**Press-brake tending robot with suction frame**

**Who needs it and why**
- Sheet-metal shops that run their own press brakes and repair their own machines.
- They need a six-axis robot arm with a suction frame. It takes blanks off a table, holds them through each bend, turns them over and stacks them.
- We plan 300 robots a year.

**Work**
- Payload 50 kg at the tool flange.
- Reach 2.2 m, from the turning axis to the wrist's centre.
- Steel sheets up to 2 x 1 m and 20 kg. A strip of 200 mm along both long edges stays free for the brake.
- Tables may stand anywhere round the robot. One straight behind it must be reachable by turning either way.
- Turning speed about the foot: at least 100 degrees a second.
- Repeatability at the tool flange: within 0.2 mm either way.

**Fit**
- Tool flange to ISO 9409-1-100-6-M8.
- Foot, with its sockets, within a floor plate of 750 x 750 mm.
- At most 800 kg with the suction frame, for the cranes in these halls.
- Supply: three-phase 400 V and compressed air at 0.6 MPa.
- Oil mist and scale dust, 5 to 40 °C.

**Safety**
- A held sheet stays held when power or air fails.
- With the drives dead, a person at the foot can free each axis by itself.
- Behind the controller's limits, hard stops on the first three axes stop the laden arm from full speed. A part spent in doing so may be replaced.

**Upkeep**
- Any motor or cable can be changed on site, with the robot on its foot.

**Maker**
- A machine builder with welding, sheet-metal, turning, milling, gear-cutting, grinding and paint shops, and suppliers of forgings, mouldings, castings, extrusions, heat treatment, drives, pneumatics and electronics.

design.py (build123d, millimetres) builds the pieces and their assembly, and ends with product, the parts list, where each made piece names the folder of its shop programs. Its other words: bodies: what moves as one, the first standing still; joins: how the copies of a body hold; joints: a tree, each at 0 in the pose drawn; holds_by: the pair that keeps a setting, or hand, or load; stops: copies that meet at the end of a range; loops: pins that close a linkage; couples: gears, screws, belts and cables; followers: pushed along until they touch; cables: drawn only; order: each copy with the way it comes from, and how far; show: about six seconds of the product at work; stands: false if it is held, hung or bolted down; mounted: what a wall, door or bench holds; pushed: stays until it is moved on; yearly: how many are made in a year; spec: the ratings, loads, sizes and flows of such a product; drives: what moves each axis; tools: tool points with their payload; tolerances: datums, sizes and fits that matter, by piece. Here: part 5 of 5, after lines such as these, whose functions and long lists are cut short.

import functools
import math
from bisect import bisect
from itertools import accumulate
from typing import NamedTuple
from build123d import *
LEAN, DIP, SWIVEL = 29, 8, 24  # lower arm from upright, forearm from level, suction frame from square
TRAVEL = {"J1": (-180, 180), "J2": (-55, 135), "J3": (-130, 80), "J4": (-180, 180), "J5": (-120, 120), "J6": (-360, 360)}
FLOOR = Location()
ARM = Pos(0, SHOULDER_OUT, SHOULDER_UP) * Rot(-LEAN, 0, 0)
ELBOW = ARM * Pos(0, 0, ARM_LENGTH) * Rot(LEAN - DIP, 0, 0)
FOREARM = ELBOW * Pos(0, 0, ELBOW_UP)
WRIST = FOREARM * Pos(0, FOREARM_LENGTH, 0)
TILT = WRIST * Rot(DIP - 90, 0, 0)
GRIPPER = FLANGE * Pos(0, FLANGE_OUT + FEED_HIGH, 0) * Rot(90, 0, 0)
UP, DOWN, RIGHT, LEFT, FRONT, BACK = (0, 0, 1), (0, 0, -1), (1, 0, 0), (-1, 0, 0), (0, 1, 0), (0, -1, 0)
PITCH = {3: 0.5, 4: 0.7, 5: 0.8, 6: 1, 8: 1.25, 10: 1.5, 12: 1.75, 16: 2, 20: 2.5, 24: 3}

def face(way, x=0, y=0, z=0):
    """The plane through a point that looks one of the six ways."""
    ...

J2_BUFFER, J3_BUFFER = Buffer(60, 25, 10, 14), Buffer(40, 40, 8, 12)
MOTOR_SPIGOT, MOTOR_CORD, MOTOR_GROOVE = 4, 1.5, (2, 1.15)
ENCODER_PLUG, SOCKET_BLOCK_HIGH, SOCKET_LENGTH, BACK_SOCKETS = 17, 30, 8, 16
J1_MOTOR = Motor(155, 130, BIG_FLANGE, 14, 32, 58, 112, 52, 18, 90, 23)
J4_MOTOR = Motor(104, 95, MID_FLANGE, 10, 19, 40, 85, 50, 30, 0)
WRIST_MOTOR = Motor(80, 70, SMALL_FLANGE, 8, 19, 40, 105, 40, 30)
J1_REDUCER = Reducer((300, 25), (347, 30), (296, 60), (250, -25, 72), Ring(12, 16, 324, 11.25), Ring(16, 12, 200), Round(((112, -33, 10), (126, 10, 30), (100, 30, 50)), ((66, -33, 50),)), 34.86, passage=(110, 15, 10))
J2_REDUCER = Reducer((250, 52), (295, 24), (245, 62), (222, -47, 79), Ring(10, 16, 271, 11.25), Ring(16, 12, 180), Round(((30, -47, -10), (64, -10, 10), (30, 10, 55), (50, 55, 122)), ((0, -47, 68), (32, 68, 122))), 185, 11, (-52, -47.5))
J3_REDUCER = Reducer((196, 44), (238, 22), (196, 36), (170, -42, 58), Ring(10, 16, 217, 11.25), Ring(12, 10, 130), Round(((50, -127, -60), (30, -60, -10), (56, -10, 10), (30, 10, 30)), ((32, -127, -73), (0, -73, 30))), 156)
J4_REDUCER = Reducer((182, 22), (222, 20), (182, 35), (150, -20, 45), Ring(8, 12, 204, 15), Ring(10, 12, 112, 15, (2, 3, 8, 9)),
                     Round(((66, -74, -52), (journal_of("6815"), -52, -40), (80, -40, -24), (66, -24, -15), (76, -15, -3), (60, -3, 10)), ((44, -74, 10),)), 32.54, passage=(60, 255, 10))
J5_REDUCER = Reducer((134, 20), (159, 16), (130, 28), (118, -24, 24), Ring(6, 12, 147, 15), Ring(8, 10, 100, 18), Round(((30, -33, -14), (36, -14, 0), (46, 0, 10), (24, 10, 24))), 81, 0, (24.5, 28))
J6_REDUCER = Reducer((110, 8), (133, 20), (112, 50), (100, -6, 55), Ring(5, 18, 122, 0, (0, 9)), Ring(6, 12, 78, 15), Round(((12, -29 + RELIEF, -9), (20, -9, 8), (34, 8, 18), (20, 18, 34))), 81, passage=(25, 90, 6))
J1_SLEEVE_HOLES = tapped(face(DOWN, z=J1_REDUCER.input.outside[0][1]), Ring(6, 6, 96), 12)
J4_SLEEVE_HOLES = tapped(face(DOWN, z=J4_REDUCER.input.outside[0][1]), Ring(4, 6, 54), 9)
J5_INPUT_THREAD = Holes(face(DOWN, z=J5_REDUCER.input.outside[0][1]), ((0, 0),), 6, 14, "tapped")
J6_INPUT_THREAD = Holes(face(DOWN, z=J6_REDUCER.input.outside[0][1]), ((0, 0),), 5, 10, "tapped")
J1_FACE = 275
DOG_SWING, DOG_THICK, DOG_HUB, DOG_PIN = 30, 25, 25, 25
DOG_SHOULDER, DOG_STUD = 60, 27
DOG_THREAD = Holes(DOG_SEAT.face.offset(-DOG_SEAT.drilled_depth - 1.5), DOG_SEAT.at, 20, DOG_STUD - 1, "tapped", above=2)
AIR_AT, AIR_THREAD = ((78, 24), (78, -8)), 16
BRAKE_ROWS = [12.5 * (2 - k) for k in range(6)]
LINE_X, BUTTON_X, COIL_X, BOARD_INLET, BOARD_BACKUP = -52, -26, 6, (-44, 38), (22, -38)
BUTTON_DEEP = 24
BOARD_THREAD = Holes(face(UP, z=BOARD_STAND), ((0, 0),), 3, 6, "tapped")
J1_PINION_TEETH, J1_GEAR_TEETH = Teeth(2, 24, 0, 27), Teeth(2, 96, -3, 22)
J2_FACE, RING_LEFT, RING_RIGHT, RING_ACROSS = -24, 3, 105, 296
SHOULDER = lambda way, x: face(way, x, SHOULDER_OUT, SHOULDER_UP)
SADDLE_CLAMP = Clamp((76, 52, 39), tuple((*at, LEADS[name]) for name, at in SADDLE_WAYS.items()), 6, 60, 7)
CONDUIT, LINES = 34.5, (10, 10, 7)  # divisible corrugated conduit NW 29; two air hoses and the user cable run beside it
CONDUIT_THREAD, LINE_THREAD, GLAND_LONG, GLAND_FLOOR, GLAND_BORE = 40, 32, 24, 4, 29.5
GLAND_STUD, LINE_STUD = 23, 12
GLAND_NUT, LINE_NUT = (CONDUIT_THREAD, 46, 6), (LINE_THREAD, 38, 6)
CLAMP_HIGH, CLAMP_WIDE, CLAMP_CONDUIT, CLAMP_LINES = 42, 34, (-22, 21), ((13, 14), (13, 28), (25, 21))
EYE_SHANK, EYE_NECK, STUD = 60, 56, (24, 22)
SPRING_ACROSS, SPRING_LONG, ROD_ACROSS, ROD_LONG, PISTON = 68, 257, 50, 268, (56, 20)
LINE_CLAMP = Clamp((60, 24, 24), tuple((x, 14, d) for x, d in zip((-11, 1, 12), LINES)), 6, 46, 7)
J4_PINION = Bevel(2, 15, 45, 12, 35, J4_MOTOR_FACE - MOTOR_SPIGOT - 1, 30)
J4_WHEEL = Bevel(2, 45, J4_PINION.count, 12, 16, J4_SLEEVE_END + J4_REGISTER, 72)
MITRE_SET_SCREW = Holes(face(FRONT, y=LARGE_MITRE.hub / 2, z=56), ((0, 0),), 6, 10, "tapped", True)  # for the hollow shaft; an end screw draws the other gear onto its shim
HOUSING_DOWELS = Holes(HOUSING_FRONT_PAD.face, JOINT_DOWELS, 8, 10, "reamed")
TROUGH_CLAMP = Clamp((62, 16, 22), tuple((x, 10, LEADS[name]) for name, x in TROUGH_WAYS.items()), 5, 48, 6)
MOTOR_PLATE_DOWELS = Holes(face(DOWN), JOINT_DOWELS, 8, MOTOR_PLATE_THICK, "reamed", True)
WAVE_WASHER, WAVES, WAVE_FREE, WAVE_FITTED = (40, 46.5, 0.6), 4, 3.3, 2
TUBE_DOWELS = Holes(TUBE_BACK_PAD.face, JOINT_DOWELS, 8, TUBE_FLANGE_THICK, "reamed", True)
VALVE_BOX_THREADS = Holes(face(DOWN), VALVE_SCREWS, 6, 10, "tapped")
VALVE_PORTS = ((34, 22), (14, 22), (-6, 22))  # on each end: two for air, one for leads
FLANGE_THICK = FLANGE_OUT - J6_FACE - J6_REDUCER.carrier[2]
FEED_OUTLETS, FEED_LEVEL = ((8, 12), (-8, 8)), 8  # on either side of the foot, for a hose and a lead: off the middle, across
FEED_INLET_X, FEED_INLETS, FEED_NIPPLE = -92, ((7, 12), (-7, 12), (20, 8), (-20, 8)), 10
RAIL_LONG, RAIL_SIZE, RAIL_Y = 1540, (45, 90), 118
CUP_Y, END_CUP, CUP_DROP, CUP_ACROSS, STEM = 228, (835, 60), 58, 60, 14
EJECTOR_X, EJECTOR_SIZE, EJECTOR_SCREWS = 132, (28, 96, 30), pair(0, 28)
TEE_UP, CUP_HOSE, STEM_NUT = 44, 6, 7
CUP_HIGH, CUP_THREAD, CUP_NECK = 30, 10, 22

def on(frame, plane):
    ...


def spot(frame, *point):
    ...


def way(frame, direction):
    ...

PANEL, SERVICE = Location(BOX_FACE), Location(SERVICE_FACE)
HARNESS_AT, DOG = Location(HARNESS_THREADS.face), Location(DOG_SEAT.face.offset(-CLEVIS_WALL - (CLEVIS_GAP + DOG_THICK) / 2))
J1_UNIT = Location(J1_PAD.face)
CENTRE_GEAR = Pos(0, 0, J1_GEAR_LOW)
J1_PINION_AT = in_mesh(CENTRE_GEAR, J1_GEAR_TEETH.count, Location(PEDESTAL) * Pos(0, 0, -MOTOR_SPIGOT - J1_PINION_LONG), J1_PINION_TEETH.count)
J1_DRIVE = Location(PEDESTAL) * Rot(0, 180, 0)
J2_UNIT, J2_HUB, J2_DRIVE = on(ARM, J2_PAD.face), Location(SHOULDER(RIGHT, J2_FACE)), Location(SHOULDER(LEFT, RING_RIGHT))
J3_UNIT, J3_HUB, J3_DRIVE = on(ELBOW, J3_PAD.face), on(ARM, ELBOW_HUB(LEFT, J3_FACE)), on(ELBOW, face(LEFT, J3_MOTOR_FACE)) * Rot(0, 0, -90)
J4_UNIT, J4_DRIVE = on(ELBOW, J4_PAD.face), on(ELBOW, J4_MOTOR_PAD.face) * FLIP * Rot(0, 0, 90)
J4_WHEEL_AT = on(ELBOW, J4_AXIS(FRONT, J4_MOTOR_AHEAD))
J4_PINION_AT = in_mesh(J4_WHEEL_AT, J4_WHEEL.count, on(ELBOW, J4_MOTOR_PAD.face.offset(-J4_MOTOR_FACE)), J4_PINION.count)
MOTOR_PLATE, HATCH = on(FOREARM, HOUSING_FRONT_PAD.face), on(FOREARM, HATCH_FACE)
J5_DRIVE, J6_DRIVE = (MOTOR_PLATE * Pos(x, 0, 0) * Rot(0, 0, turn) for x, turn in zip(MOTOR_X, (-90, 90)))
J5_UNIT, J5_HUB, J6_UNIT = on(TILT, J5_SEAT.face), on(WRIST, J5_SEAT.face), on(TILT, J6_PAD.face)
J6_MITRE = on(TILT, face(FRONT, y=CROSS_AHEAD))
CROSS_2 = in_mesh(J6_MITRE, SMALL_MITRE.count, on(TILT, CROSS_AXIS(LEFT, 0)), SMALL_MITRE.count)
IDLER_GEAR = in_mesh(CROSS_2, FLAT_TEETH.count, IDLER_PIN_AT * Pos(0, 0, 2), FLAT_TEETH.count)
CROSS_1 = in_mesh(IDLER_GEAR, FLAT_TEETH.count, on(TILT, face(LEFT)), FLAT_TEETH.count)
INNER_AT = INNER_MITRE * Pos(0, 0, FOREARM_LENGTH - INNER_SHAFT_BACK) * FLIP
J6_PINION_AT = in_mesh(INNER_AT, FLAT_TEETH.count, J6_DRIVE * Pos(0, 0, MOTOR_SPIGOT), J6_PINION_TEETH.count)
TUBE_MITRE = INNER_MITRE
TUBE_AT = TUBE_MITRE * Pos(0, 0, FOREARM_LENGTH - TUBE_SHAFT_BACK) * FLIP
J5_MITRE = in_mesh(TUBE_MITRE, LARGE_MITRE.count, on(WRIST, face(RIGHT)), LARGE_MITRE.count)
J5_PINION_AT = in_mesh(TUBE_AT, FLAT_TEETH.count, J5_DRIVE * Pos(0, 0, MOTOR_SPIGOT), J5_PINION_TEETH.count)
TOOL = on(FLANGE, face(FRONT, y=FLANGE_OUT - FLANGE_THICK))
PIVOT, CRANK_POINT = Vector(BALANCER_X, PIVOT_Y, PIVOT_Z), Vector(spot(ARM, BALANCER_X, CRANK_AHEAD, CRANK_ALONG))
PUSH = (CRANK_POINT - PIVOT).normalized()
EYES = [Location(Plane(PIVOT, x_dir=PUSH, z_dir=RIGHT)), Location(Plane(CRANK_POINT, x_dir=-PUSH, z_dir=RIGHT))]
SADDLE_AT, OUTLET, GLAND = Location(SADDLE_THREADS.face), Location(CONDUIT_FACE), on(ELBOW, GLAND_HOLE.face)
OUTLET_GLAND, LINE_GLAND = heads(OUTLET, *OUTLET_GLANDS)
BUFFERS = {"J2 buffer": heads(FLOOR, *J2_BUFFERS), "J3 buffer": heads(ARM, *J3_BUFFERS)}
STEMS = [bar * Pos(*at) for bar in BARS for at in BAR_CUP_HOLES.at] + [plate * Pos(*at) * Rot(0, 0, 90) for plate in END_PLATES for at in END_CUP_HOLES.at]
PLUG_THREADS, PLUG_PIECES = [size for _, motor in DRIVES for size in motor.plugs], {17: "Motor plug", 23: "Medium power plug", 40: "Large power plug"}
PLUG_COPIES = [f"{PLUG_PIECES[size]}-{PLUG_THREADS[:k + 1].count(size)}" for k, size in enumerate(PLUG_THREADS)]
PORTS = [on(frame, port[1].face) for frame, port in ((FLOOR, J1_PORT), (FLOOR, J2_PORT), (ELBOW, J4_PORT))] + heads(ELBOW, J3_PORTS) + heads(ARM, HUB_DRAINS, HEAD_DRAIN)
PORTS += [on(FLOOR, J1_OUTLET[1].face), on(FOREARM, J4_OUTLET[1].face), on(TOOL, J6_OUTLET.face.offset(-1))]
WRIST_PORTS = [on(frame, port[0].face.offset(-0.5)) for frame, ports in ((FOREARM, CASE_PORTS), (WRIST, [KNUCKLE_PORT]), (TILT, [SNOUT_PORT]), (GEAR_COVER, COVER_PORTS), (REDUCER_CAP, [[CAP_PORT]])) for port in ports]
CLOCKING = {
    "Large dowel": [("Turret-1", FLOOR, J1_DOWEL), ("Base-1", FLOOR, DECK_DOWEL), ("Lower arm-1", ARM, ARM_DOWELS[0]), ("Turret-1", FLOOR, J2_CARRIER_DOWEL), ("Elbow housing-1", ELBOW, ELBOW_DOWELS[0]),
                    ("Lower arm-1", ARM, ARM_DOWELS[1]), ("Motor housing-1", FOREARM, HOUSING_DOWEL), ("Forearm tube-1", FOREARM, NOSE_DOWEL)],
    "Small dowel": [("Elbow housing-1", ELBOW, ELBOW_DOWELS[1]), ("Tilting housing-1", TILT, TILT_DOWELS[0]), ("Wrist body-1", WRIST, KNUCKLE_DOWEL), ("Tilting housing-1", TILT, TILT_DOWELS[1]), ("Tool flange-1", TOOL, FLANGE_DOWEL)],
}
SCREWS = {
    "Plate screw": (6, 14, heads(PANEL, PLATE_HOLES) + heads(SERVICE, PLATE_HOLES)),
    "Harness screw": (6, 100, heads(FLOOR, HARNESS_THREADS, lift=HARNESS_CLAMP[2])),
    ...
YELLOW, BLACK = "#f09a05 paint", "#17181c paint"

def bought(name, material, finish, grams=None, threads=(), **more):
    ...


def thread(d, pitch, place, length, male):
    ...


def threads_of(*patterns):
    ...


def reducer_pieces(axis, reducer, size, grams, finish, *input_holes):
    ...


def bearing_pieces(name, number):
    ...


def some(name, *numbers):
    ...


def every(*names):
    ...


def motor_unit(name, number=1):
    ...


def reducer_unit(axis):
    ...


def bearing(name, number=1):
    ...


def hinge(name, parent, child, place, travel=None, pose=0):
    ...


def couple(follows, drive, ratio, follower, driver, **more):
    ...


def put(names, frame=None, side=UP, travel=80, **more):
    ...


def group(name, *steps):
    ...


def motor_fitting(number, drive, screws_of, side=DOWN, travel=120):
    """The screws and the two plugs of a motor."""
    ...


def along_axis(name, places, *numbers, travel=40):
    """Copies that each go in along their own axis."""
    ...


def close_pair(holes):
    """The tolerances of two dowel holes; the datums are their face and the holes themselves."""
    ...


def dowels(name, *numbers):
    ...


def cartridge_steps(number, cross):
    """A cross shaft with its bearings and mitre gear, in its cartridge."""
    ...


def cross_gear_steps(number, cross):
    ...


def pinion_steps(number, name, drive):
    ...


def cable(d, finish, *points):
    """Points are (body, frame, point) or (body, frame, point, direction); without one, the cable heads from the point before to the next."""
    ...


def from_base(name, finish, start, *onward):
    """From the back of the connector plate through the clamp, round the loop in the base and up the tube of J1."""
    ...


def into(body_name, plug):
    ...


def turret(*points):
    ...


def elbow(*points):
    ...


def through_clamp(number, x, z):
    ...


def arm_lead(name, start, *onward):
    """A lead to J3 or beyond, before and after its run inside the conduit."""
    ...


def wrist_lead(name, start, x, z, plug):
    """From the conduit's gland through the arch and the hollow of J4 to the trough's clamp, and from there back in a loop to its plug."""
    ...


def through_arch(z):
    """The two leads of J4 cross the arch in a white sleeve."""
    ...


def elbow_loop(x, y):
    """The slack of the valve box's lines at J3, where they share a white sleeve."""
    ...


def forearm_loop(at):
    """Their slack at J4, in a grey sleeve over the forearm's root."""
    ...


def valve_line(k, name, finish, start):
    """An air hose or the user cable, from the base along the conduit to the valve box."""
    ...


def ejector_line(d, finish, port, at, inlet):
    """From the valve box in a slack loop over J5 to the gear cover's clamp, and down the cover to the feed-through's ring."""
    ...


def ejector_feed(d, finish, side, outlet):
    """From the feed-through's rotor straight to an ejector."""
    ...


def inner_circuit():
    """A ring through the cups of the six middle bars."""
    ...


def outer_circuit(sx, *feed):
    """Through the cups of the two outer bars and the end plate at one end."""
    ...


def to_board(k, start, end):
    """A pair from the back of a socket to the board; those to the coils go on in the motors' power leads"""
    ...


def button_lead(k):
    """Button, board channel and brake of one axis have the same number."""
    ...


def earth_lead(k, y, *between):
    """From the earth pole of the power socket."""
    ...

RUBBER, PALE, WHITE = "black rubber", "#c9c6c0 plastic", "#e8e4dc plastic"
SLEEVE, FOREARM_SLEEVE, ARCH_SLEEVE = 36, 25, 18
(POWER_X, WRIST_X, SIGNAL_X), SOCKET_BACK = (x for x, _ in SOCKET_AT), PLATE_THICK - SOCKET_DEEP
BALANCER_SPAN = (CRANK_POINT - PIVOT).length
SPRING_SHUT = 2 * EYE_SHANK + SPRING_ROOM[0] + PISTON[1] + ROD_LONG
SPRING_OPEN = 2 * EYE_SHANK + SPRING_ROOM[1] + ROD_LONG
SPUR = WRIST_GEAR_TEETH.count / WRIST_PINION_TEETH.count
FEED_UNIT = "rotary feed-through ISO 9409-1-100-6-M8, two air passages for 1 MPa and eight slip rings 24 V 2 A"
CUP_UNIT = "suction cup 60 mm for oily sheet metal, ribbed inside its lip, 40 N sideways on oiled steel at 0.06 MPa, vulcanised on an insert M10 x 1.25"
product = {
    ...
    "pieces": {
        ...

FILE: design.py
        **reducer_pieces("J1", J1_REDUCER, "200C", 55000, BLACK, J1_SLEEVE_HOLES),
        **reducer_pieces("J2", J2_REDUCER, "380N", 44000, YELLOW),
        **reducer_pieces("J3", J3_REDUCER, "160N", 22000, YELLOW),
        **reducer_pieces("J4", J4_REDUCER, "50C", 14600, YELLOW, J4_SLEEVE_HOLES),
        **reducer_pieces("J5", J5_REDUCER, "42N", 6300, BLACK, J5_INPUT_THREAD),
        **reducer_pieces("J6", J6_REDUCER, "25N", 3800, BLACK, J6_INPUT_THREAD),
        **bearing_pieces("Centre", "6815"), **bearing_pieces("J4", "6815"), **bearing_pieces("Tube", "6906"), **bearing_pieces("Shaft", "6001"), **bearing_pieces("Support", "6813"), **bearing_pieces("Idler", "6000"),
        **{name: {"bought": f"ISO4762 M{size}x{length}", "finish": YELLOW if name in ("J3 carrier screw", "J3 case screw", "Neck screw", "J4 case screw") else "blackened steel"} for name, (size, length, _) in SCREWS.items()},
        **{f"{name} motor O-ring": {"bought": f"ORING {motor.pilot}x{MOTOR_CORD}"} for name, motor in (("Large", J1_MOTOR), ("J4", J4_MOTOR), ("Wrist", WRIST_MOTOR))},
        "Grease plug": {"bought": "ISO4026 M10x10", "finish": YELLOW},
        "Wrist plug": {"bought": "ISO4026 M6x6", "finish": YELLOW},  # set with thread sealant; a grease nipple takes its place for filling
        "Gear set screw": {"bought": "ISO4026 M5x6"},
        "Mitre set screw": {"bought": "ISO4026 M6x8"},
        "Forearm dowel": {"bought": "ISO2338 8x36"},
        "Tool dowel": bought("diamond locating pin 8 x 16, hardened, p6 shank", "steel", "steel"),
        "Large dowel": bought("diamond locating pin 8 x 20, hardened, p6 shank", "steel", "steel"),
        "Small dowel": bought("diamond locating pin 5 x 12, hardened, p6 shank", "steel", "steel"),
        "Carrier washer": {"bought": "ISO7089 M10"},
        "Forearm washer": {"bought": "ISO7089 M8"},
        "Site earth washer": {"bought": "ISO7089 M8"},
        "Neck washer": {"bought": "ISO7089 M8", "finish": YELLOW},
        "Small shim": bought("shim ring DIN 988 12 x 18, 1.8 to 2.2 thick", "steel", "steel"),
        "Large shim": bought("shim ring DIN 988 30 x 37, 0.8 to 1.2 thick", "steel", "steel"),
        "Dog screw": bought("shoulder screw ISO 7379 25 x 60, M20", "steel", "blackened steel", threads=[thread(DOG_THREAD.d, PITCH[DOG_THREAD.d], FLOOR, -DOG_STUD, True)]),
        **{name: bought(f"polyurethane stop buffer {buffer.across} x {buffer.high} on a steel plate with an M{buffer.stud} stud", "steel", "#d99a28 rubber", grams, [thread(buffer.stud, PITCH[buffer.stud], FLOOR, -buffer.stud_long, True)])
           for name, buffer, grams in (("J2 buffer", J2_BUFFER, 150), ("J3 buffer", J3_BUFFER, 85))},
        "End washer": bought("shaft end washer 5.3 x 15 x 2.5", "steel", "zinc steel"),
        "Pinion washer": bought("shaft end washer 6.4 x 24 x 2", "steel", "zinc steel"),
        "Mitre washer": bought("shaft end washer 6.4 x 32 x 3", "steel", "zinc steel"),
        "Wave washer": bought(f"wave spring washer 40 x 46.5 x 0.6 for a 47 mm bearing, {WAVES} waves, {WAVE_FREE} high when free, 180 N at {WAVE_FITTED}", "spring steel", "blackened steel", flexible=True),
        "Small key": bought("parallel key DIN 6885 A 4 x 4 x 12", "steel", "steel"),
        "Large key": bought("parallel key DIN 6885 A 6 x 6 x 16", "steel", "steel"),
        "Circlip": bought("circlip DIN 472 28 x 1.2", "spring steel", "blackened steel", flexible=True),
        "Mitre circlip": bought("circlip DIN 472 28 x 1.2", "spring steel", "blackened steel", flexible=True),
        "Idler circlip": bought("circlip DIN 472 26 x 1.2", "spring steel", "blackened steel", flexible=True),
        "J1 lip seal": bought("shaft seal DIN 3760 A 60 x 80 x 8", "rubber FKM", "black rubber"),
        "J4 lip seal": bought("shaft seal DIN 3760 A 40 x 52 x 7", "rubber FKM", "black rubber"),
        "J5 lip seal": bought("shaft seal DIN 3760 A 68 x 90 x 10", "rubber FKM", "black rubber"),
        "J4 bevel pinion": bought("bevel pinion module 2, 15 teeth, hardened and lapped", "steel", "steel"),
        "J4 bevel wheel": bought("bevel wheel module 2, 45 teeth, hardened and lapped", "steel", "steel"),
        "Large mitre gear": bought("mitre gear module 2.5, 30 teeth, hardened and lapped", "steel", "steel", threads=threads_of(MITRE_SET_SCREW)),
        "Small mitre gear": bought("mitre gear module 2, 20 teeth, hardened and lapped", "steel", "steel"),
        "Gas spring": bought("nitrogen gas spring 13 to 22 kN, 175 stroke, hollow rod", "steel", "#34343c paint", 3200, [thread(STUD[0], PITCH[STUD[0]], FLOOR, -STUD[1], True)]),
        "Gas spring rod": bought("nitrogen gas spring 13 to 22 kN, 175 stroke, hollow rod", "steel", "blackened steel", 2100, [thread(STUD[0], PITCH[STUD[0]], FLOOR, STUD[1], True)]),
        "Eye bush": bought("wrapped PTFE-lined bush ISO 3547 35 x 39 x 50", "bronze", "bronze"),
        "Eye spacer": bought("thrust ring 35 x 52 x 4", "bronze", "bronze"),
        **{PLUG_PIECES[size]: bought(f"keyed M{size} round plug, 630 V {amps} A", "zinc", "nickel", grams, [thread(size, 1, FLOOR, SOCKET_LENGTH, False)]) for size, amps, grams in ((17, 20, 45), (23, 30, 95), (40, 70, 300))},
        "Power socket": bought("keyed heavy connector size 10 B, three modules of 3 poles and earth, 690 V 40 A, motor power of J1 to J3 and the protective earth", "aluminium", "grey paint", 220),
        "Wrist socket": bought("keyed heavy connector size 10 B, 18 poles and earth, 500 V 16 A, motor power of J4 to J6 and the brakes", "aluminium", "grey paint", 220),
        "Signal socket": bought("keyed heavy connector size 10 B, 42 poles and earth, 250 V 10 A, encoders and valves", "aluminium", "grey paint", 220),
        "Earth terminal": bought("serrated ring terminal M4 for 2.5 mm2", "copper", "nickel"),
        "Air coupling": bought("bulkhead push-in coupling for 10 mm hose, M16", "brass", "nickel", threads=[thread(AIR_THREAD, 1, FLOOR, -18, True)]),
        "Coupling nut": bought("lock nut M16 x 1", "brass", "nickel", threads=[thread(AIR_THREAD, 1, FLOOR, 5, False)]),
        "Release button": bought("guarded push button 16 mm, momentary, 24 V 2 A", "stainless steel", "stainless steel", 18, [thread(AIR_THREAD, 1, FLOOR, -BUTTON_DEEP, True)]),
        "Button nut": bought("lock nut M16 x 1", "brass", "nickel", threads=[thread(AIR_THREAD, 1, FLOOR, 5, False)]),
        "Standoff": bought("hexagon spacer M3 x 10, male and female", "brass", "brass", threads=[thread(3, PITCH[3], FLOOR, -5, True), *threads_of(BOARD_THREAD)]),
        "Harness clamp": bought("block clamp with a slit insert of 15 ways, two screws", "PA6", "black plastic"),
        "Mouth clamp": bought("split flanged cable clamp with a slit insert of 15 ways, two screws", "PA6", "black plastic"),
        **{name: bought(f"block clamp with a slit insert of {len(clamp.ways)} ways, two screws", "PA6", finish)
           for name, clamp, finish in (("Saddle clamp", SADDLE_CLAMP, "black plastic"), ("Trough clamp", TROUGH_CLAMP, "black plastic"), ("Line clamp", LINE_CLAMP, YELLOW))},
        "Hose clamp": bought("hose clamp 17 mm, two screws", "PA6", "black plastic"),
        "Conduit clamp": bought("conduit and hose clamp, two screws", "PA6", "black plastic"),
        "Conduit gland": bought("divisible conduit gland M40 for NW 29, with strain relief", "PA6", "black plastic", threads=[thread(CONDUIT_THREAD, 1.5, FLOOR, -GLAND_STUD, True)]),
        "Line gland": bought("cable gland M32 with a slit insert of three ways", "PA6", "black plastic", threads=[thread(LINE_THREAD, 1.5, FLOOR, -LINE_STUD, True)]),
        "Line gland nut": bought("lock nut M32 x 1.5", "PA6", "black plastic", threads=[thread(LINE_THREAD, 1.5, FLOOR, LINE_NUT[2], False)]),
        "Gland nut": bought("lock nut M40 x 1.5", "PA6", YELLOW, threads=[thread(CONDUIT_THREAD, 1.5, FLOOR, GLAND_NUT[2], False)]),
        "Valve box": bought("valve terminal, two normally open 3/2 solenoid valves 24 V 2 W, with two sensor inputs and two outputs", "aluminium", "#1c2230 paint", 1200, threads_of(VALVE_BOX_THREADS)),
        "Feed-through rotor": bought(FEED_UNIT, "aluminium", BLACK, 1900),
        "Feed-through ring": bought(FEED_UNIT, "aluminium", BLACK, 1100),
        "Ejector": bought("compact vacuum ejector with non-return valve, normally closed 24 V release valve, silencer and 24 V vacuum switch", "aluminium", "black plastic", 160),
        "Rail cap": bought("end cap for profile 45 x 90", "PA6", "black plastic"),
        "T-nut": bought("T-slot nut M8 for a 10 mm slot", "steel", "zinc steel", threads=[thread(8, PITCH[8], Pos(0, 0, -0.8), -10.2, False)]),
        "Cup stem": bought("spring plunger M14 with flow valve and hose tee", "brass", "nickel", 85, [thread(STEM, 1.5, FLOOR, 24, True), thread(CUP_THREAD, 1.25, Pos(0, 0, CUP_NECK - CUP_DROP), CUP_HIGH - CUP_NECK, True)]),
        "Stem nut": bought("thin nut ISO 8675 M14 x 1.5", "steel", "zinc steel", threads=[thread(STEM, 1.5, FLOOR, STEM_NUT, False)]),
        "Suction cup": bought(CUP_UNIT, "rubber NBR", "#2c2a66 rubber"),
        "Cup insert": bought(CUP_UNIT, "aluminium", "aluminium", threads=[thread(CUP_THREAD, 1.25, Pos(0, 0, CUP_NECK), CUP_HIGH - CUP_NECK, False)]),
    },
    "bodies": {
        "base": every("Base"),
        "stop dog": every("Stop dog"),
        "turret": every("Turret", "J1 reducer case", "J1 O-ring", "J1 case screw", "Centre bearing outer ring", "J1 lip seal", *motor_unit("J1")[:3], *motor_unit("J2")[:3], *some("Large motor screw", *range(1, 9)),
                        *PLUG_COPIES[:4], *some("Grease plug", 1, 2), *some("Large dowel", 1, 4), "J2 buffer", "Mouth clamp", "Mouth clamp screw", "Conduit gland-2", "Gland nut-2", "Line gland", "Line gland nut",
                        *some("Large motor O-ring", 1, 2), "Saddle clamp", "Saddle clamp screw", "Conduit outlet", "Outlet screw", "J2 reducer carrier", "J2 carrier screw", "Pivot pin", *some("Eye spacer", 1, 2), "Lock screw"),
        "J1 gear": every("J1 reducer input", "Centre gear", "Centre gear screw", "Centre bearing inner ring"),
        "J1 rotor": every("J1 rotor", "J1 pinion", "J1 pinion screw"),
        "J2 rotor": every("J2 rotor", "J2 reducer input"),
        "arm": every("Lower arm", "J2 reducer case", "J2 O-ring", "J2 case screw", "Conduit clamp", "Clamp screw", "Crank pin", "Crank pin screw", "J3 reducer carrier", "J3 carrier screw", *some("Grease plug", 6, 7, 8),
                     *some("Large dowel", 3, 6), "J3 buffer"),
        "balancer": every("Gas spring", "Rear eye", "Eye bush-1"),
        "balancer rod": every("Gas spring rod", "Rod eye", "Eye bush-2"),
        "elbow": every("Elbow housing", "J3 reducer case", "J3 O-ring", "J3 case screw", *motor_unit("J3")[:3], *motor_unit("J4")[:3], *some("Large motor screw", *range(9, 13)), "J4 motor screw",
                       *PLUG_COPIES[4:8], *some("Grease plug", 3, 4, 5), "Large dowel-5", "Small dowel-1", "J4 bearing outer ring", "Line clamp-1", *some("Line clamp screw", 1, 2),
                       "Large motor O-ring-3", "J4 motor O-ring", "Conduit gland", "Gland nut", "J4 reducer case", "J4 O-ring", "J4 case screw", "Guard tube"),
        "J3 rotor": every("J3 rotor", "J3 reducer input"),
        "J4 rotor": every("J4 rotor", "J4 bevel pinion", "Small shim-5", "J4 pinion screw"),
        "J4 gear": every("J4 reducer input", "J4 bevel wheel", "J4 wheel screw", "J4 bearing inner ring"),
        "forearm": every("Motor housing", "J4 reducer carrier", "J4 carrier screw", "J4 lip seal", "Motor plate", "Forearm dowel", *motor_unit("Wrist", 1)[:3], *motor_unit("Wrist", 2)[:3], "Wrist motor screw",
                         *PLUG_COPIES[8:], *some("Large dowel", 7, 8), "Small dowel-3", *some("Wrist plug", 1, 2, 3), "Carrier washer", "Forearm washer", "Neck washer",
                         "Grease plug-10", "Trough clamp", "Trough clamp screw", "Line clamp-2", *some("Line clamp screw", 3, 4),
                         *some("Wrist motor O-ring", 1, 2), "Hatch cover", "Hatch screw", "Forearm tube", "Forearm screw", "Valve bracket", "Valve box", "Bracket screw", "Valve screw", *some("Tube bearing outer ring", 1, 2), "Wave washer",
                         *some("Shaft bearing outer ring", 1, 3, 4), "Wrist body", "Neck screw", "Cartridge-1", "Circlip-1", *some("Cartridge screw", 1, 2, 3, 4), "Support bearing inner ring", "J5 reducer carrier", "J5 carrier screw"),
        "J5 rotor": every("Wrist rotor-1", "J5 pinion", "Pinion washer-1", "Pinion screw-1"),
        "tube shaft": every("Tube shaft", "Tube gear", "Gear set screw", *some("Large key", 1, 2), *some("Tube bearing inner ring", 1, 2), "Large mitre gear-1", "Large shim-1", "Mitre set screw-1", "Shaft bearing outer ring-2", "Mitre circlip"),
        "J5 gear": every("J5 reducer input", "Large mitre gear-2", "Large shim-2", "Large key-3", "Mitre washer", "Mitre screw"),
        "J6 rotor": every("Wrist rotor-2", "J6 pinion", "Pinion washer-2", "Pinion screw-2"),
        "inner shaft": every("Inner shaft", "Wrist gear-1", "Small mitre gear-1", "Small shim-1", *some("Small key", 1, 2), *some("Shaft bearing inner ring", 1, 2), "End washer-1", "End screw-1"),
        "first cross shaft": every("Cross shaft-1", "Wrist gear-2", "Small mitre gear-2", "Small shim-2", *some("Small key", 3, 4), *some("Shaft bearing inner ring", 3, 4), *some("End washer", 2, 5), *some("End screw", 2, 5)),
        "tilt": every("Tilting housing", "Support bearing outer ring", "Cartridge-2", "Circlip-2", *some("Cartridge screw", 5, 6, 7, 8), *some("Shaft bearing outer ring", 5, 6), "Idler pin", "Idler bearing inner ring", "End washer-7",
                      "End screw-7", "Gear cover", "Cover screw", "J5 reducer case", "J5 O-ring", "Reducer cap", "J5 case screw", "J6 reducer case", "J6 O-ring", "J6 case screw",
                      *some("Small dowel", 2, 4), *some("Wrist plug", 4, 5, 6, 7), "Hose clamp", "Hose clamp screw", "J5 lip seal", "Feed-through ring", "Torque stay", "Stay screw"),
        "idler": every("Idler", "Idler bearing outer ring", "Idler circlip"),
        "second cross shaft": every("Cross shaft-2", "Wrist gear-3", "Small mitre gear-3", "Small shim-3", *some("Small key", 5, 6), *some("Shaft bearing inner ring", 5, 6), *some("End washer", 3, 6), *some("End screw", 3, 6)),
        "J6 gear": every("J6 reducer input", "Small mitre gear-4", "Small shim-4", "Small key-7", "End washer-4", "End screw-4"),
        "flange": every("J6 reducer carrier", "Tool flange", "Flange screw", "Tool dowel", "Adapter plate", "Adapter screw", "Rail", "Rail cap", "T-nut", "Rail screw", "Cup bar", "End plate", "Bar screw",
                        "Cup stem", "Stem nut", "Suction cup", "Cup insert", "Ejector", "Ejector screw", "Small dowel-5", "Grease plug-11", "Feed-through rotor"),
    },
    "joins": [
        *([piece, seat, "press"] for piece, seat in [
            ("Centre bearing inner ring-1", "Centre gear-1"), ("J4 bearing inner ring-1", "J4 reducer input-1"), ("J1 lip seal-1", "Turret-1"), ("J4 lip seal-1", "Motor housing-1"), ("Guard tube-1", "Elbow housing-1"), ("Cable tube-1", "Base-1"), ("J5 lip seal-1", "Tilting housing-1"),
            ("Eye bush-1", "Rear eye-1"), ("Eye bush-2", "Rod eye-1"), ("Forearm dowel-1", "Motor plate-1"), ("Forearm dowel-2", "Motor plate-1"), ("Tool dowel-1", "Tool flange-1"), ("Tool dowel-2", "Feed-through rotor-1"),
            *((f"Tube bearing inner ring-{k}", "Tube shaft-1") for k in (1, 2)), ("Tube bearing outer ring-2", "Forearm tube-1"), ("Shaft bearing outer ring-2", "Large mitre gear-1"),
            *zip(some("Shaft bearing inner ring", *range(1, 7)), some("Inner shaft", 1, 1) + some("Cross shaft", 1, 1, 2, 2)),
            *((f"{name}-{k + 1}", seat[0]) for name, seats in CLOCKING.items() for k, seat in enumerate(seats)),
            ("Support bearing inner ring-1", "Cartridge-1"), ("Idler pin-1", "Tilting housing-1"), ("Idler bearing inner ring-1", "Idler pin-1"), ("Idler bearing outer ring-1", "Idler-1"),
            *zip(every("Rail cap"), some("Rail", 1, 2, 1, 2))]),
    ],
    # Two round dowels line up the forearm's three pieces, so each has its pair of holes reamed in one set-up, to a close position
    "tolerances": {"Motor housing": close_pair(HOUSING_DOWELS), "Motor plate": close_pair(MOTOR_PLATE_DOWELS), "Forearm tube": close_pair(TUBE_DOWELS)},
    "joints": [
        hinge("J1", "base", "turret", Pos(0, 0, J1_FACE), TRAVEL["J1"]),
        hinge("J2", "turret", "arm", Location(SHOULDER(LEFT, J2_FACE)), TRAVEL["J2"], LEAN),
        hinge("J3", "arm", "elbow", J3_UNIT, TRAVEL["J3"], DIP - LEAN),
        hinge("J4", "elbow", "forearm", J4_UNIT, TRAVEL["J4"]),
        hinge("J5", "forearm", "tilt", on(WRIST, face(LEFT)), TRAVEL["J5"], 90 - DIP),
        hinge("J6", "tilt", "flange", J6_UNIT, TRAVEL["J6"], -SWIVEL),
        {**hinge("stop dog", "base", "stop dog", DOG, (-DOG_SWING, DOG_SWING), DOG_SWING), "holds_by": "load"},
        hinge("J1 gear", "turret", "J1 gear", CENTRE_GEAR),
        hinge("J1 rotor", "turret", "J1 rotor", J1_PINION_AT),
        hinge("J2 rotor", "turret", "J2 rotor", J2_DRIVE),
        hinge("J3 rotor", "elbow", "J3 rotor", J3_DRIVE),
        hinge("J4 gear", "elbow", "J4 gear", J4_WHEEL_AT),
        hinge("J4 rotor", "elbow", "J4 rotor", J4_PINION_AT),
        hinge("J5 gear", "forearm", "J5 gear", J5_MITRE),
        hinge("tube shaft", "forearm", "tube shaft", TUBE_AT),
        hinge("J5 rotor", "forearm", "J5 rotor", J5_PINION_AT),
        hinge("J6 gear", "tilt", "J6 gear", J6_MITRE),
        hinge("second cross shaft", "tilt", "second cross shaft", CROSS_2),
        hinge("idler", "tilt", "idler", IDLER_GEAR),
        hinge("first cross shaft", "forearm", "first cross shaft", CROSS_1),
        hinge("inner shaft", "forearm", "inner shaft", INNER_AT),
        hinge("J6 rotor", "forearm", "J6 rotor", J6_PINION_AT),
        hinge("balancer", "turret", "balancer", EYES[0]),
        {"name": "balancer rod", "type": "slide", "on": "balancer", "moves": "balancer rod", "at": list(PIVOT + PUSH * SPRING_LONG), "axis": list(PUSH), "range": [SPRING_SHUT - BALANCER_SPAN, SPRING_OPEN - BALANCER_SPAN]},
    ],
    "stops": [{"joint": "stop dog", "at": at, "between": ["Stop dog-1", "Base-1"]} for at in (-2 * DOG_SWING, 0)],
    "followers": [{"joint": "stop dog", "between": ["Stop dog-1", "Turret-1"], "pushed": True}],
    "loops": [{"between": ["balancer rod", "arm"], "at": list(CRANK_POINT), "axis": list(RIGHT)}],
    "couples": [
        couple("J1 gear", "J1", -J1_REDUCER.ratio, "J1 reducer input-1", "J1 reducer carrier-1", unit=True),
        couple("J1 rotor", "J1 gear", -J1_GEAR_TEETH.count / J1_PINION_TEETH.count, "J1 pinion-1", "Centre gear-1"),
        couple("J2 rotor", "J2", 1 - J2_REDUCER.ratio, "J2 reducer input-1", "J2 reducer case-1", unit=True),
        couple("J3 rotor", "J3", -J3_REDUCER.ratio, "J3 reducer input-1", "J3 reducer carrier-1", unit=True),
        couple("J4 gear", "J4", J4_REDUCER.ratio, "J4 reducer input-1", "J4 reducer carrier-1", unit=True),
        couple("J4 rotor", "J4 gear", -J4_WHEEL.count / J4_PINION.count, "J4 bevel pinion-1", "J4 bevel wheel-1"),
        couple("J5 gear", "J5", J5_REDUCER.ratio - 1, "J5 reducer input-1", "J5 reducer case-1", unit=True),
        couple("tube shaft", "J5 gear", 1, "Large mitre gear-1", "Large mitre gear-2"),
        couple("J5 rotor", "tube shaft", -SPUR, "J5 pinion-1", "Tube gear-1"),
        couple("J6 gear", "J6", J6_REDUCER.ratio, "J6 reducer input-1", "J6 reducer carrier-1", unit=True),
        couple("second cross shaft", "J6 gear", -1, "Small mitre gear-3", "Small mitre gear-4"),
        couple("idler", "second cross shaft", -1, "Idler-1", "Wrist gear-3"),
        couple("first cross shaft", "idler", -1, "Wrist gear-2", "Idler-1"),  # this shaft lies on J5 and turns one to one with it too, which the controller makes up for
        couple("inner shaft", "first cross shaft", 1, "Small mitre gear-1", "Small mitre gear-2"),
        couple("J6 rotor", "inner shaft", -SPUR, "J6 pinion-1", "Wrist gear-1"),
    ],
    # Rated torque is the motor's, times the ratio, less 15 to 20 % of losses, and no more than the reducer's.
    # The gas spring holds 780 cm3 of nitrogen at 6.7 MPa when it is out, and its rod sweeps 340 of them: 13 kN upright, 18 kN with the arm level, where it takes 1450 N m off J2, and 22 kN at the most.
    # The main bearing of J4 allows 1764 N m of tilt; forearm, wrist, frame and sheet put 850 N m on it.
    "drives": [
        {"joint": "J1", "by": ["J1 motor-1", "J1 rotor-1"], "rated": 1100, "peak": 3300, "speed": 128, "brake": True},
        {"joint": "J2", "by": ["J2 motor-1", "J2 rotor-1"], "rated": 3360, "peak": 9300, "speed": 105, "brake": True},
        {"joint": "J3", "by": ["J3 motor-1", "J3 rotor-1"], "rated": 1600, "peak": 4000, "speed": 124, "brake": True},
        {"joint": "J4", "by": ["J4 motor-1", "J4 rotor-1"], "rated": 300, "peak": 900, "speed": 215, "brake": True},
        {"joint": "J5", "by": ["Wrist motor-1", "Wrist rotor-1"], "rated": 265, "peak": 800, "speed": 170, "brake": True},
        {"joint": "J6", "by": ["Wrist motor-2", "Wrist rotor-2"], "rated": 245, "peak": 610, "speed": 170, "brake": True, "with": "J5"},
    ],
    "tools": [{"on": "Tool flange-1", "at": spot(TOOL, 0, 0, FLANGE_THICK), "payload_kg": 50}],
    # Rails, all from the controller's cabinet. Its two-channel stop circuit (category 1) brakes each axis with its motor, drops the brakes, and takes the torque off when they have shut:
    #   motor power, 3 x 400 V from one amplifier an axis. Through the 40 A power socket: J1 and J3 7 A (21 A peak) in 1.5 mm2 and 30 A plugs, J2 11 A (31 A peak) in 2.5 mm2 and a 70 A plug.
    #     Through the 16 A wrist socket: J4 to J6 3 A (9 A peak) in 0.75 mm2 and 20 A plugs.
    #   brakes, 24 V 6 A, a line from a relay of its own for each, through the wrist socket and the brake board, then in each motor's power lead. A 33 V suppressor across each coil lets it shut in its rated time.
    #   brake release, 24 V from a battery behind the cabinet's key switch, through the wrist socket to the six buttons on the service plate. Each lifts one brake while it is held.
    #   encoders and winding thermistors, 5 V 1 A, through the signal socket in shielded pairs; the board's 3.6 V cell keeps their turn counts, and a 1 F capacitor while the cell is changed.
    #   valves, 24 V 0.5 A, in the 12-core user cable, and on from the valve box, over the feed-through's slip rings, to the vacuum switch and the release valve of each ejector. Air, 0.6 MPa, in two 10 mm lines, one for each valve and ejector.
    # Without 24 V the ejectors go on sucking; without air their non-return valves keep the vacuum. Each serves twelve cups that lie evenly about the flange, and holds the sheet alone.
    # The cabinet holds the fuses, each motor's overload trip and the guard against a restart. Each motor is earthed in its power lead; plate and base are earthed from the power socket, and the base from the site too.
    # Each motor has a power and an encoder lead of torsion cable for 360 degrees a metre; those of J5 and J6 have 0.5 m from the conduit's end to the trough's clamp, which keeps the twist of J4 off their plugs.
    "cables": [
        from_base("J1 power", RUBBER, (POWER_X, 20), *turret((4, 24, 490), (22, 56, 566)), into("turret", 0)),
        from_base("J1 encoder", RUBBER, (SIGNAL_X - 8, 24), *turret((18, 22, 490), (32, 58, 586)), into("turret", 1)),
        from_base("J2 power", RUBBER, (POWER_X, 0), *turret((34, 46, 452), (76, 88, 468), (150, 108, 456), (262, 140, 440)), into("turret", 2)),
        from_base("J2 encoder", RUBBER, (SIGNAL_X + 8, 24), *turret((22, 40, 446), (70, 102, 470), (150, 124, 456), (236, 170, 440)), into("turret", 3)),
        *arm_lead("J3 power", (POWER_X, -20), *elbow((30, -44, 150), (130, -38, 112), (205, 10, 102), (226, 76, 104)), into("elbow", 4)),
        *arm_lead("J3 encoder", (SIGNAL_X - 8, 10), *elbow((30, -56, 158), (140, -50, 116), (230, 6, 104), (254, 72, 98)), into("elbow", 5)),
        *arm_lead("J4 power", (WRIST_X - 8, 22), *through_arch(-4), *elbow((96, -22, 166)), into("elbow", 6)),
        *arm_lead("J4 encoder", (SIGNAL_X + 8, 10), *through_arch(4), *elbow((100, -22, 182)), into("elbow", 7)),
        *wrist_lead("J5 power", (WRIST_X + 8, 22), 8, 5, 8), *wrist_lead("J5 encoder", (SIGNAL_X - 8, -4), 8, -6, 9), *wrist_lead("J6 power", (WRIST_X, 10), -5, 5, 10), *wrist_lead("J6 encoder", (SIGNAL_X + 8, -4), -8, -6, 11),

        cable(CONDUIT, RUBBER, *(("turret", OUTLET_GLAND, (0, 0, z), UP) for z in (GLAND_FLOOR, GLAND_LONG)), *turret((-448, -2, 470)), ("arm", FLOOR, (-474, 44, 540)), ("arm", FLOOR, (-404, 144, 640)),
              *through_clamp(0, *CLAMP_CONDUIT), ("arm", ARM, (-282, -58, 480), UP), *through_clamp(1, *CLAMP_CONDUIT),
              ("arm", FLOOR, (-368, 706, 1256)), ("arm", FLOOR, (-408, 727, 1350)), ("elbow", FLOOR, (-345, 727, 1496)), ("elbow", FLOOR, (-235, 750, 1563)), ("elbow", GLAND, (0, 0, GLAND_LONG), DOWN), ("elbow", GLAND, (0, 0, GLAND_FLOOR), DOWN)),
        valve_line(0, "air 1", PALE, AIR_AT[0]), valve_line(1, "air 2", PALE, AIR_AT[1]), valve_line(2, "user cable", RUBBER, (SIGNAL_X + 6, -22)),
        cable(SLEEVE, WHITE, *elbow_loop(0, 0)),
        cable(ARCH_SLEEVE, WHITE, *through_arch(0)),
        cable(FOREARM_SLEEVE, "#8e8c88 plastic", *forearm_loop((0, 0))),
        *(ejector_line(8, PALE, VALVE_PORTS[k], (0, 8.2 * k - 4.1), FEED_INLETS[k]) for k in (0, 1)),
        *(ejector_line(4, RUBBER, (VALVE_PORTS[2][0], VALVE_PORTS[2][1] + 3 - 6 * k), (10.4 * k - 5.2, 0), FEED_INLETS[k + 2]) for k in (0, 1)),
        *(ejector_feed(d, finish, side, outlet) for side in (LEFT, RIGHT) for d, finish, outlet in zip((8, 4), (PALE, RUBBER), FEED_OUTLETS)),
        inner_circuit(),
        outer_circuit(1, ((EJECTOR_X + EJECTOR_SIZE[0] / 2, 12, 15), RIGHT)),
        outer_circuit(-1, ((EJECTOR_X + EJECTOR_SIZE[0] / 2, -12, 15), RIGHT), ((196, -70, 18), BACK), ((0, -140, 18), LEFT), ((-290, -40, 26), (-1, 0.2, 0))),
        *(to_board(k, (WRIST_X + 4 * k - 10, -6), (LINE_X, row)) for k, row in enumerate(BRAKE_ROWS)),
        *(to_board(k + 6, (WRIST_X + 4 * k - 10, -16), (COIL_X, row)) for k, row in enumerate(BRAKE_ROWS)),
        to_board(12, (WRIST_X, -26), BOARD_INLET), to_board(13, (SIGNAL_X - 8, -22), BOARD_BACKUP),
        *(button_lead(k) for k in range(6)),
        earth_lead(0, -30, (-40, -42, -40), (40, -42, -26)), earth_lead(1, 30, (-76, 42, -118)),
    ],
    # Where two castings, a cover or a reducer's carrier close a grease room without an O-ring, the faces get liquid gasket
    "order": [
        group("J1 unit", put(reducer_unit("J1")), put("J1 O-ring", J1_UNIT, DOWN, 60), put("Centre gear", FLOOR, UP, 40), put("Centre gear screw", FLOOR, UP, 60), put(bearing("Centre"), FLOOR, UP, 30)),
        group("J1 drive", put(motor_unit("J1")), put("Large motor O-ring-1", J1_DRIVE, UP, 70), put("J1 pinion", FLOOR, DOWN, 80), put("J1 pinion screw", FLOOR, DOWN, 100)),
        group("turret", put("Turret"), *dowels("Large dowel", 1, 4), *along_axis("J2 buffer", BUFFERS["J2 buffer"], 1, 2, travel=20), put("J1 lip seal", FLOOR, DOWN, 110), put("@J1 unit", FLOOR, DOWN, 110), put("J1 case screw", FLOOR, DOWN, 100)),
        group("pedestal", put("Base"), *dowels("Large dowel", 2), put("Stop dog", FLOOR, UP, 70), put("Dog screw", DOG, UP, 100), put("Cable tube", FLOOR, UP, 120), put("@turret", FLOOR, UP, 200), put("J1 carrier screw", FLOOR, DOWN, 240),
              put("Mouth clamp", FLOOR, UP, 30), put("Mouth clamp screw", FLOOR, UP, 30), put("Saddle clamp", FLOOR, UP, 30), put("Saddle clamp screw", FLOOR, UP, 60),
              put("Site earth washer", FLOOR, UP, 20), put("Site earth screw", FLOOR, UP, 30), put("Harness clamp", FLOOR, DOWN, 190), put("Harness screw", FLOOR, DOWN, 200), put("Earth terminal-2", FLOOR, DOWN, 190), put("Earth screw-2", FLOOR, DOWN, 190)),
        put("@pedestal"), put("@J1 drive", FLOOR, UP, 160), *motor_fitting(1, J1_DRIVE, some("Large motor screw", 1, 2, 3, 4)),
        group("lower arm", put("Lower arm"), *dowels("Large dowel", 3, 6), *along_axis("J3 buffer", BUFFERS["J3 buffer"], 1, 2, travel=20), group("J2 unit", put(reducer_unit("J2")), put("J2 O-ring", J2_UNIT, DOWN, 70)), put("@J2 unit", FLOOR, RIGHT, 80), put("J2 case screw", FLOOR, RIGHT, 140),
              put(some("Grease plug", 6, 7, 8), FLOOR, LEFT, 180)),
        put("@lower arm", FLOOR, LEFT, 400), put("J2 carrier screw", FLOOR, RIGHT, 100), group("J2 drive", put(motor_unit("J2")), put("Large motor O-ring-2", J2_DRIVE, UP, 70)),
        put("@J2 drive", FLOOR, RIGHT, 150), *motor_fitting(2, J2_DRIVE, some("Large motor screw", 5, 6, 7, 8)),
        group("rear eye", put("Rear eye"), put("Eye bush-1", FLOOR, LEFT, 70)), group("rod eye", put("Rod eye"), put("Eye bush-2", FLOOR, LEFT, 70)),
        group("balancer", put(["Gas spring", "Gas spring rod"]), put("@rear eye", EYES[0], LEFT, 40), put("@rod eye", EYES[1], LEFT, 40)),
        # The gas spring goes in uncharged, and is filled when both pins are locked.
        put("@balancer", path=[[0, 0, 110], [0, -750, 0]]), put(some("Eye spacer", 1, 2), FLOOR, BACK, 100), put("Pivot pin", FLOOR, LEFT, 170), put("Lock screw", FLOOR, UP, 120), put("Crank pin", FLOOR, LEFT, 170), put("Crank pin screw", FLOOR, LEFT, 60),
        group("J3 unit", put(reducer_unit("J3")), put("J3 O-ring", J3_UNIT, DOWN, 150)),
        # While its bearing is pressed on, the sleeve of J4 stands on a tube that reaches up the carrier's bore.
        group("J4 unit", put(reducer_unit("J4")), put("J4 O-ring", J4_UNIT, DOWN, 90), put(bearing("J4"), J4_UNIT, DOWN, 50), put("J4 bevel wheel", J4_UNIT, DOWN, 20), put("J4 wheel screw", J4_UNIT, DOWN, 40)),
        group("J3 drive", put(motor_unit("J3")), put("Large motor O-ring-3", J3_DRIVE, UP, 70)),
        group("J4 drive", put(motor_unit("J4")), put("J4 motor O-ring", J4_DRIVE, UP, 50), put("Small shim-5", J4_DRIVE, UP, 20), put("J4 bevel pinion", J4_DRIVE, UP, 50), put("J4 pinion screw", J4_DRIVE, UP, 60)),
        group("elbow", put("Elbow housing"), *dowels("Large dowel", 5), *dowels("Small dowel", 1), put("@J3 unit", ELBOW, LEFT, 190), put("J3 case screw", ELBOW, LEFT, 70), put("@J3 drive", ELBOW, RIGHT, 100), *motor_fitting(3, J3_DRIVE, some("Large motor screw", 9, 10, 11, 12)),
              put("@J4 unit", ELBOW, FRONT, 130), put("J4 case screw", ELBOW, FRONT, 70), put("@J4 drive", ELBOW, RIGHT, 100), *motor_fitting(4, J4_DRIVE, "J4 motor screw"), put("Guard tube", ELBOW, BACK, 300),
              put("Conduit gland", ELBOW, LEFT, 60), put("Gland nut", path=[way(ELBOW, (12, 0, 0)), way(ELBOW, (0, -100, 0))])),
        put("@elbow", FLOOR, RIGHT, 60), put("J3 carrier screw", FLOOR, LEFT, 120), *along_axis("Grease plug", PORTS, 1, 2, 3, 4, 5, 9),
        group("motor housing", put("Motor housing"), *dowels("Large dowel", 7), put("J4 lip seal", FOREARM, BACK, 30), *along_axis("Grease plug", PORTS, 10)), put("@motor housing", FOREARM, FRONT, 60), put("Carrier washer", FOREARM, FRONT, 280), put("J4 carrier screw", FOREARM, FRONT, 320),
        group("tube shaft", put("Tube shaft"), put(bearing("Tube", 1), FOREARM, BACK, 50), put("Large key-1", TUBE_AT, RIGHT, 20), put("Tube gear", FOREARM, BACK, 40), put("Gear set screw", TUBE_AT, FRONT, 20)),
        group("tube mitre", put("Large mitre gear-1"), put(bearing("Shaft", 2), FOREARM, BACK, 45), put("Mitre circlip", FOREARM, BACK, 30)),
        group("inner shaft", put("Inner shaft"), put("Small key-1", INNER_AT, RIGHT, 20), put("Wrist gear-1", FOREARM, BACK, 40), put(bearing("Shaft", 1), FOREARM, BACK, 20)),
        pinion_steps(1, "J5", J5_DRIVE), pinion_steps(2, "J6", J6_DRIVE),
        # The tube shaft stands on an anvil while its front bearing is pressed home by both rings, which squeezes the wave washer.
        group("forearm", put("Forearm tube"), *dowels("Large dowel", 8), put("Wave washer", FOREARM, BACK, 80), put("@tube shaft", FOREARM, BACK, 420), put(bearing("Tube", 2), FOREARM, FRONT, 50), put("Large shim-1", FOREARM, FRONT, 40), put("Large key-2", TUBE_AT, RIGHT, 80), put("@tube mitre", FOREARM, FRONT, 40),
              put("Mitre set screw-1", TUBE_MITRE, FRONT, 70), put("@inner shaft", FOREARM, BACK, 460), put("Small shim-1", FOREARM, FRONT, 40), put("Small key-2", path=[way(INNER_AT, (3, 0, 0)), way(INNER_AT, (0, 0, 40))]),
              put("Small mitre gear-1", FOREARM, FRONT, 40), put("End washer-1", FOREARM, FRONT, 20), put("End screw-1", FOREARM, FRONT, 20), put("Motor plate", FOREARM, BACK, 40), put("Forearm dowel", FOREARM, BACK, 50),
              put(["@J5 drive"], FOREARM, BACK, 70), put(["@J6 drive"], FOREARM, BACK, 70), put("Wrist motor screw", FOREARM, BACK, 260)),
        put("@forearm", FOREARM, FRONT, 240), put("Forearm washer", FOREARM, FRONT, 20), put("Forearm screw", FOREARM, FRONT, 60),
        *(put(plug, path=[way(FOREARM, (0, -12, 0)), way(FOREARM, (x, 0, -20)), way(FOREARM, (0, 0, -100))]) for plug, x in zip(PLUG_COPIES[8:], (0, -6, 0, 6))),
        put("Trough clamp", HATCH, UP, 40), put("Trough clamp screw", HATCH, UP, 50), put("Hatch cover", HATCH, UP, 20), put("Hatch screw", HATCH, UP, 30),
        *cartridge_steps(1, CROSS_1), *cartridge_steps(2, CROSS_2),
        group("idler", put("Idler"), put(bearing("Idler"), TILT, LEFT, 30), put("Idler circlip", TILT, LEFT, 20)),
        group("J5 unit", put(reducer_unit("J5")), put("J5 O-ring", J5_UNIT, DOWN, 50), put("Large shim-2", J5_UNIT, DOWN, 40), put("Large key-3", path=[way(J5_MITRE, (4, 0, 0)), way(J5_MITRE, (0, 0, -40))]), put("Large mitre gear-2", J5_UNIT, DOWN, 40), put("Mitre washer", J5_UNIT, DOWN, 20), put("Mitre screw", J5_UNIT, DOWN, 40)),
        group("J6 unit", put(reducer_unit("J6")), put("J6 O-ring", J6_UNIT, DOWN, 40), put("Small shim-4", J6_UNIT, DOWN, 40), put("Small key-7", J6_UNIT, RIGHT, 20), put("Small mitre gear-4", J6_UNIT, DOWN, 40), put("End washer-4", J6_UNIT, DOWN, 20), put("End screw-4", J6_UNIT, DOWN, 20)),
        put("Wrist body", FOREARM, FRONT, 140), put("Neck washer", FOREARM, FRONT, 200), put("Neck screw", FOREARM, FRONT, 220),
        group("tilting housing", put("Tilting housing"), *dowels("Small dowel", 2, 4), put("J5 lip seal", TILT, RIGHT, 160), put("@cartridge 2", TILT, LEFT, 100), put("Idler pin", TILT, LEFT, 40)), put("@tilting housing", TILT, FRONT, 170),
        put("@cartridge 1", TILT, LEFT, 100), put("Cartridge screw", TILT, LEFT, 60), put(bearing("Support"), TILT, LEFT, 40), *cross_gear_steps(1, CROSS_1), *cross_gear_steps(2, CROSS_2),
        put("@idler", TILT, LEFT, 40), put("End washer-7", TILT, LEFT, 20), put("End screw-7", TILT, LEFT, 20), put("Gear cover", TILT, LEFT, 40), put("Cover screw", TILT, LEFT, 50),
        *dowels("Small dowel", 3), put("@J5 unit", TILT, RIGHT, 80), put("J5 carrier screw", TILT, RIGHT, 80), put("Reducer cap", TILT, RIGHT, 30), put("J5 case screw", TILT, RIGHT, 60),
        put("@J6 unit", TILT, FRONT, 50), put("J6 case screw", TILT, FRONT, 80), group("tool flange", put("Tool flange"), *dowels("Small dowel", 5), put("Tool dowel-1", TILT, FRONT, 20), *along_axis("Grease plug", PORTS, 11)), put("@tool flange", TILT, FRONT, 20),
        put("Flange screw", TILT, FRONT, 40), *along_axis("Wrist plug", WRIST_PORTS, *range(1, 8), travel=12), put("Hose clamp", TILT, LEFT, 20), put("Hose clamp screw", TILT, LEFT, 50),
        group("valves", put("Valve box"), put("Valve bracket", FOREARM, RIGHT, 20), put("Valve screw", FOREARM, RIGHT, 30)), put("@valves", FOREARM, LEFT, 60), put("Bracket screw", FOREARM, LEFT, 130),
        put(some("Line clamp", 1, 2), FOREARM, LEFT, 30), put("Line clamp screw", FOREARM, LEFT, 40),
        group("feed-through", put(["Feed-through rotor", "Feed-through ring"]), put("Tool dowel-2", GRIPPER, DOWN, 20)),
        group("cups", put("Cup stem"), put(["Suction cup", "Cup insert"], GRIPPER, DOWN, 30)),
        group("frame", put("Rail"), put("T-nut", GRIPPER, RIGHT, RAIL_LONG + 20), put(some("Rail cap", 1, 2), GRIPPER, RIGHT, 30), put(some("Rail cap", 3, 4), GRIPPER, LEFT, 30), put(["Cup bar", "End plate"], GRIPPER, DOWN, 20),
              put("Bar screw", GRIPPER, DOWN, 40), put("@cups", GRIPPER, DOWN, 80), put("Stem nut", GRIPPER, UP, 110), put("Adapter plate", GRIPPER, UP, 20), put("Rail screw", GRIPPER, UP, 40),
              put("Ejector", GRIPPER, UP, 20), put("Ejector screw", GRIPPER, UP, 60), put("@feed-through", GRIPPER, UP, 60)),
        put("Torque stay", TILT, RIGHT, 60), put("Stay screw", TILT, RIGHT, 30), put("@frame", GRIPPER, DOWN, 60), put("Adapter screw", GRIPPER, DOWN, 200),
        group("panel", put("Connector plate"), put(["Power socket", "Wrist socket", "Signal socket"], PANEL, UP, 40), put("Socket screw", PANEL, UP, 50), put("Air coupling", PANEL, UP, 40), put("Coupling nut", PANEL, DOWN, 30),
              put("Earth terminal-1", PANEL, DOWN, 30), put("Earth screw-1", PANEL, DOWN, 30)),
        group("service panel", put("Service plate"), put("Release button", SERVICE, UP, 40), put("Button nut", SERVICE, DOWN, 30), put("Standoff", SERVICE, DOWN, 30), put("Brake board", SERVICE, DOWN, 20), put("Board screw", SERVICE, DOWN, 20)),
        put("@panel", PANEL, UP, 60), put(some("Plate screw", 1, 2, 3, 4), PANEL, UP, 40), put("@service panel", SERVICE, UP, 60), put(some("Plate screw", 5, 6, 7, 8), SERVICE, UP, 40),
        group("outlet", put("Conduit outlet"), put(["Conduit gland-2", "Line gland"], FLOOR, LEFT, 40), put(["Gland nut-2", "Line gland nut"], FLOOR, RIGHT, 70)),
        put("@outlet", FLOOR, LEFT, 40), put("Outlet screw", FLOOR, LEFT, 120), put("Conduit clamp", FLOOR, LEFT, 40), put("Clamp screw", FLOOR, LEFT, 70),
    ],
    "show": [
        {"move": {"J2": 9, "J3": -2, "J5": -7}, "seconds": 0.8},
        {"move": {"J2": -18, "J3": 8, "J5": 10}, "seconds": 0.9},
        {"move": {"J1": 85, "J6": SWIVEL, "J2": -5, "J3": 20, "J5": -15}, "seconds": 1.3},
        {"move": {"J2": 6, "J3": -14, "J5": -48}, "seconds": 1},
        {"move": {"J2": -22, "J3": -10, "J4": 180, "J5": -90}, "seconds": 1.4},
        {"move": {"J1": 0, "J2": 0, "J3": 0, "J4": 0, "J5": 0, "J6": 0}, "seconds": 1.6},
    ],
    "stands": False,
    "mounted": ["Base-1"],
    "spec": {"grams": 630000, "volts": 400, "watts": 8000, "mates": [["Tool flange-1", "PCD 100"]],
             "flows": [{"of": "air", "bar": 0.6, "in": spot(STEMS[0], 0, 0, 16 - CUP_DROP), "out": spot(STEMS[0], 0, 0, TEE_UP - 4), "bore": 3}]},
}
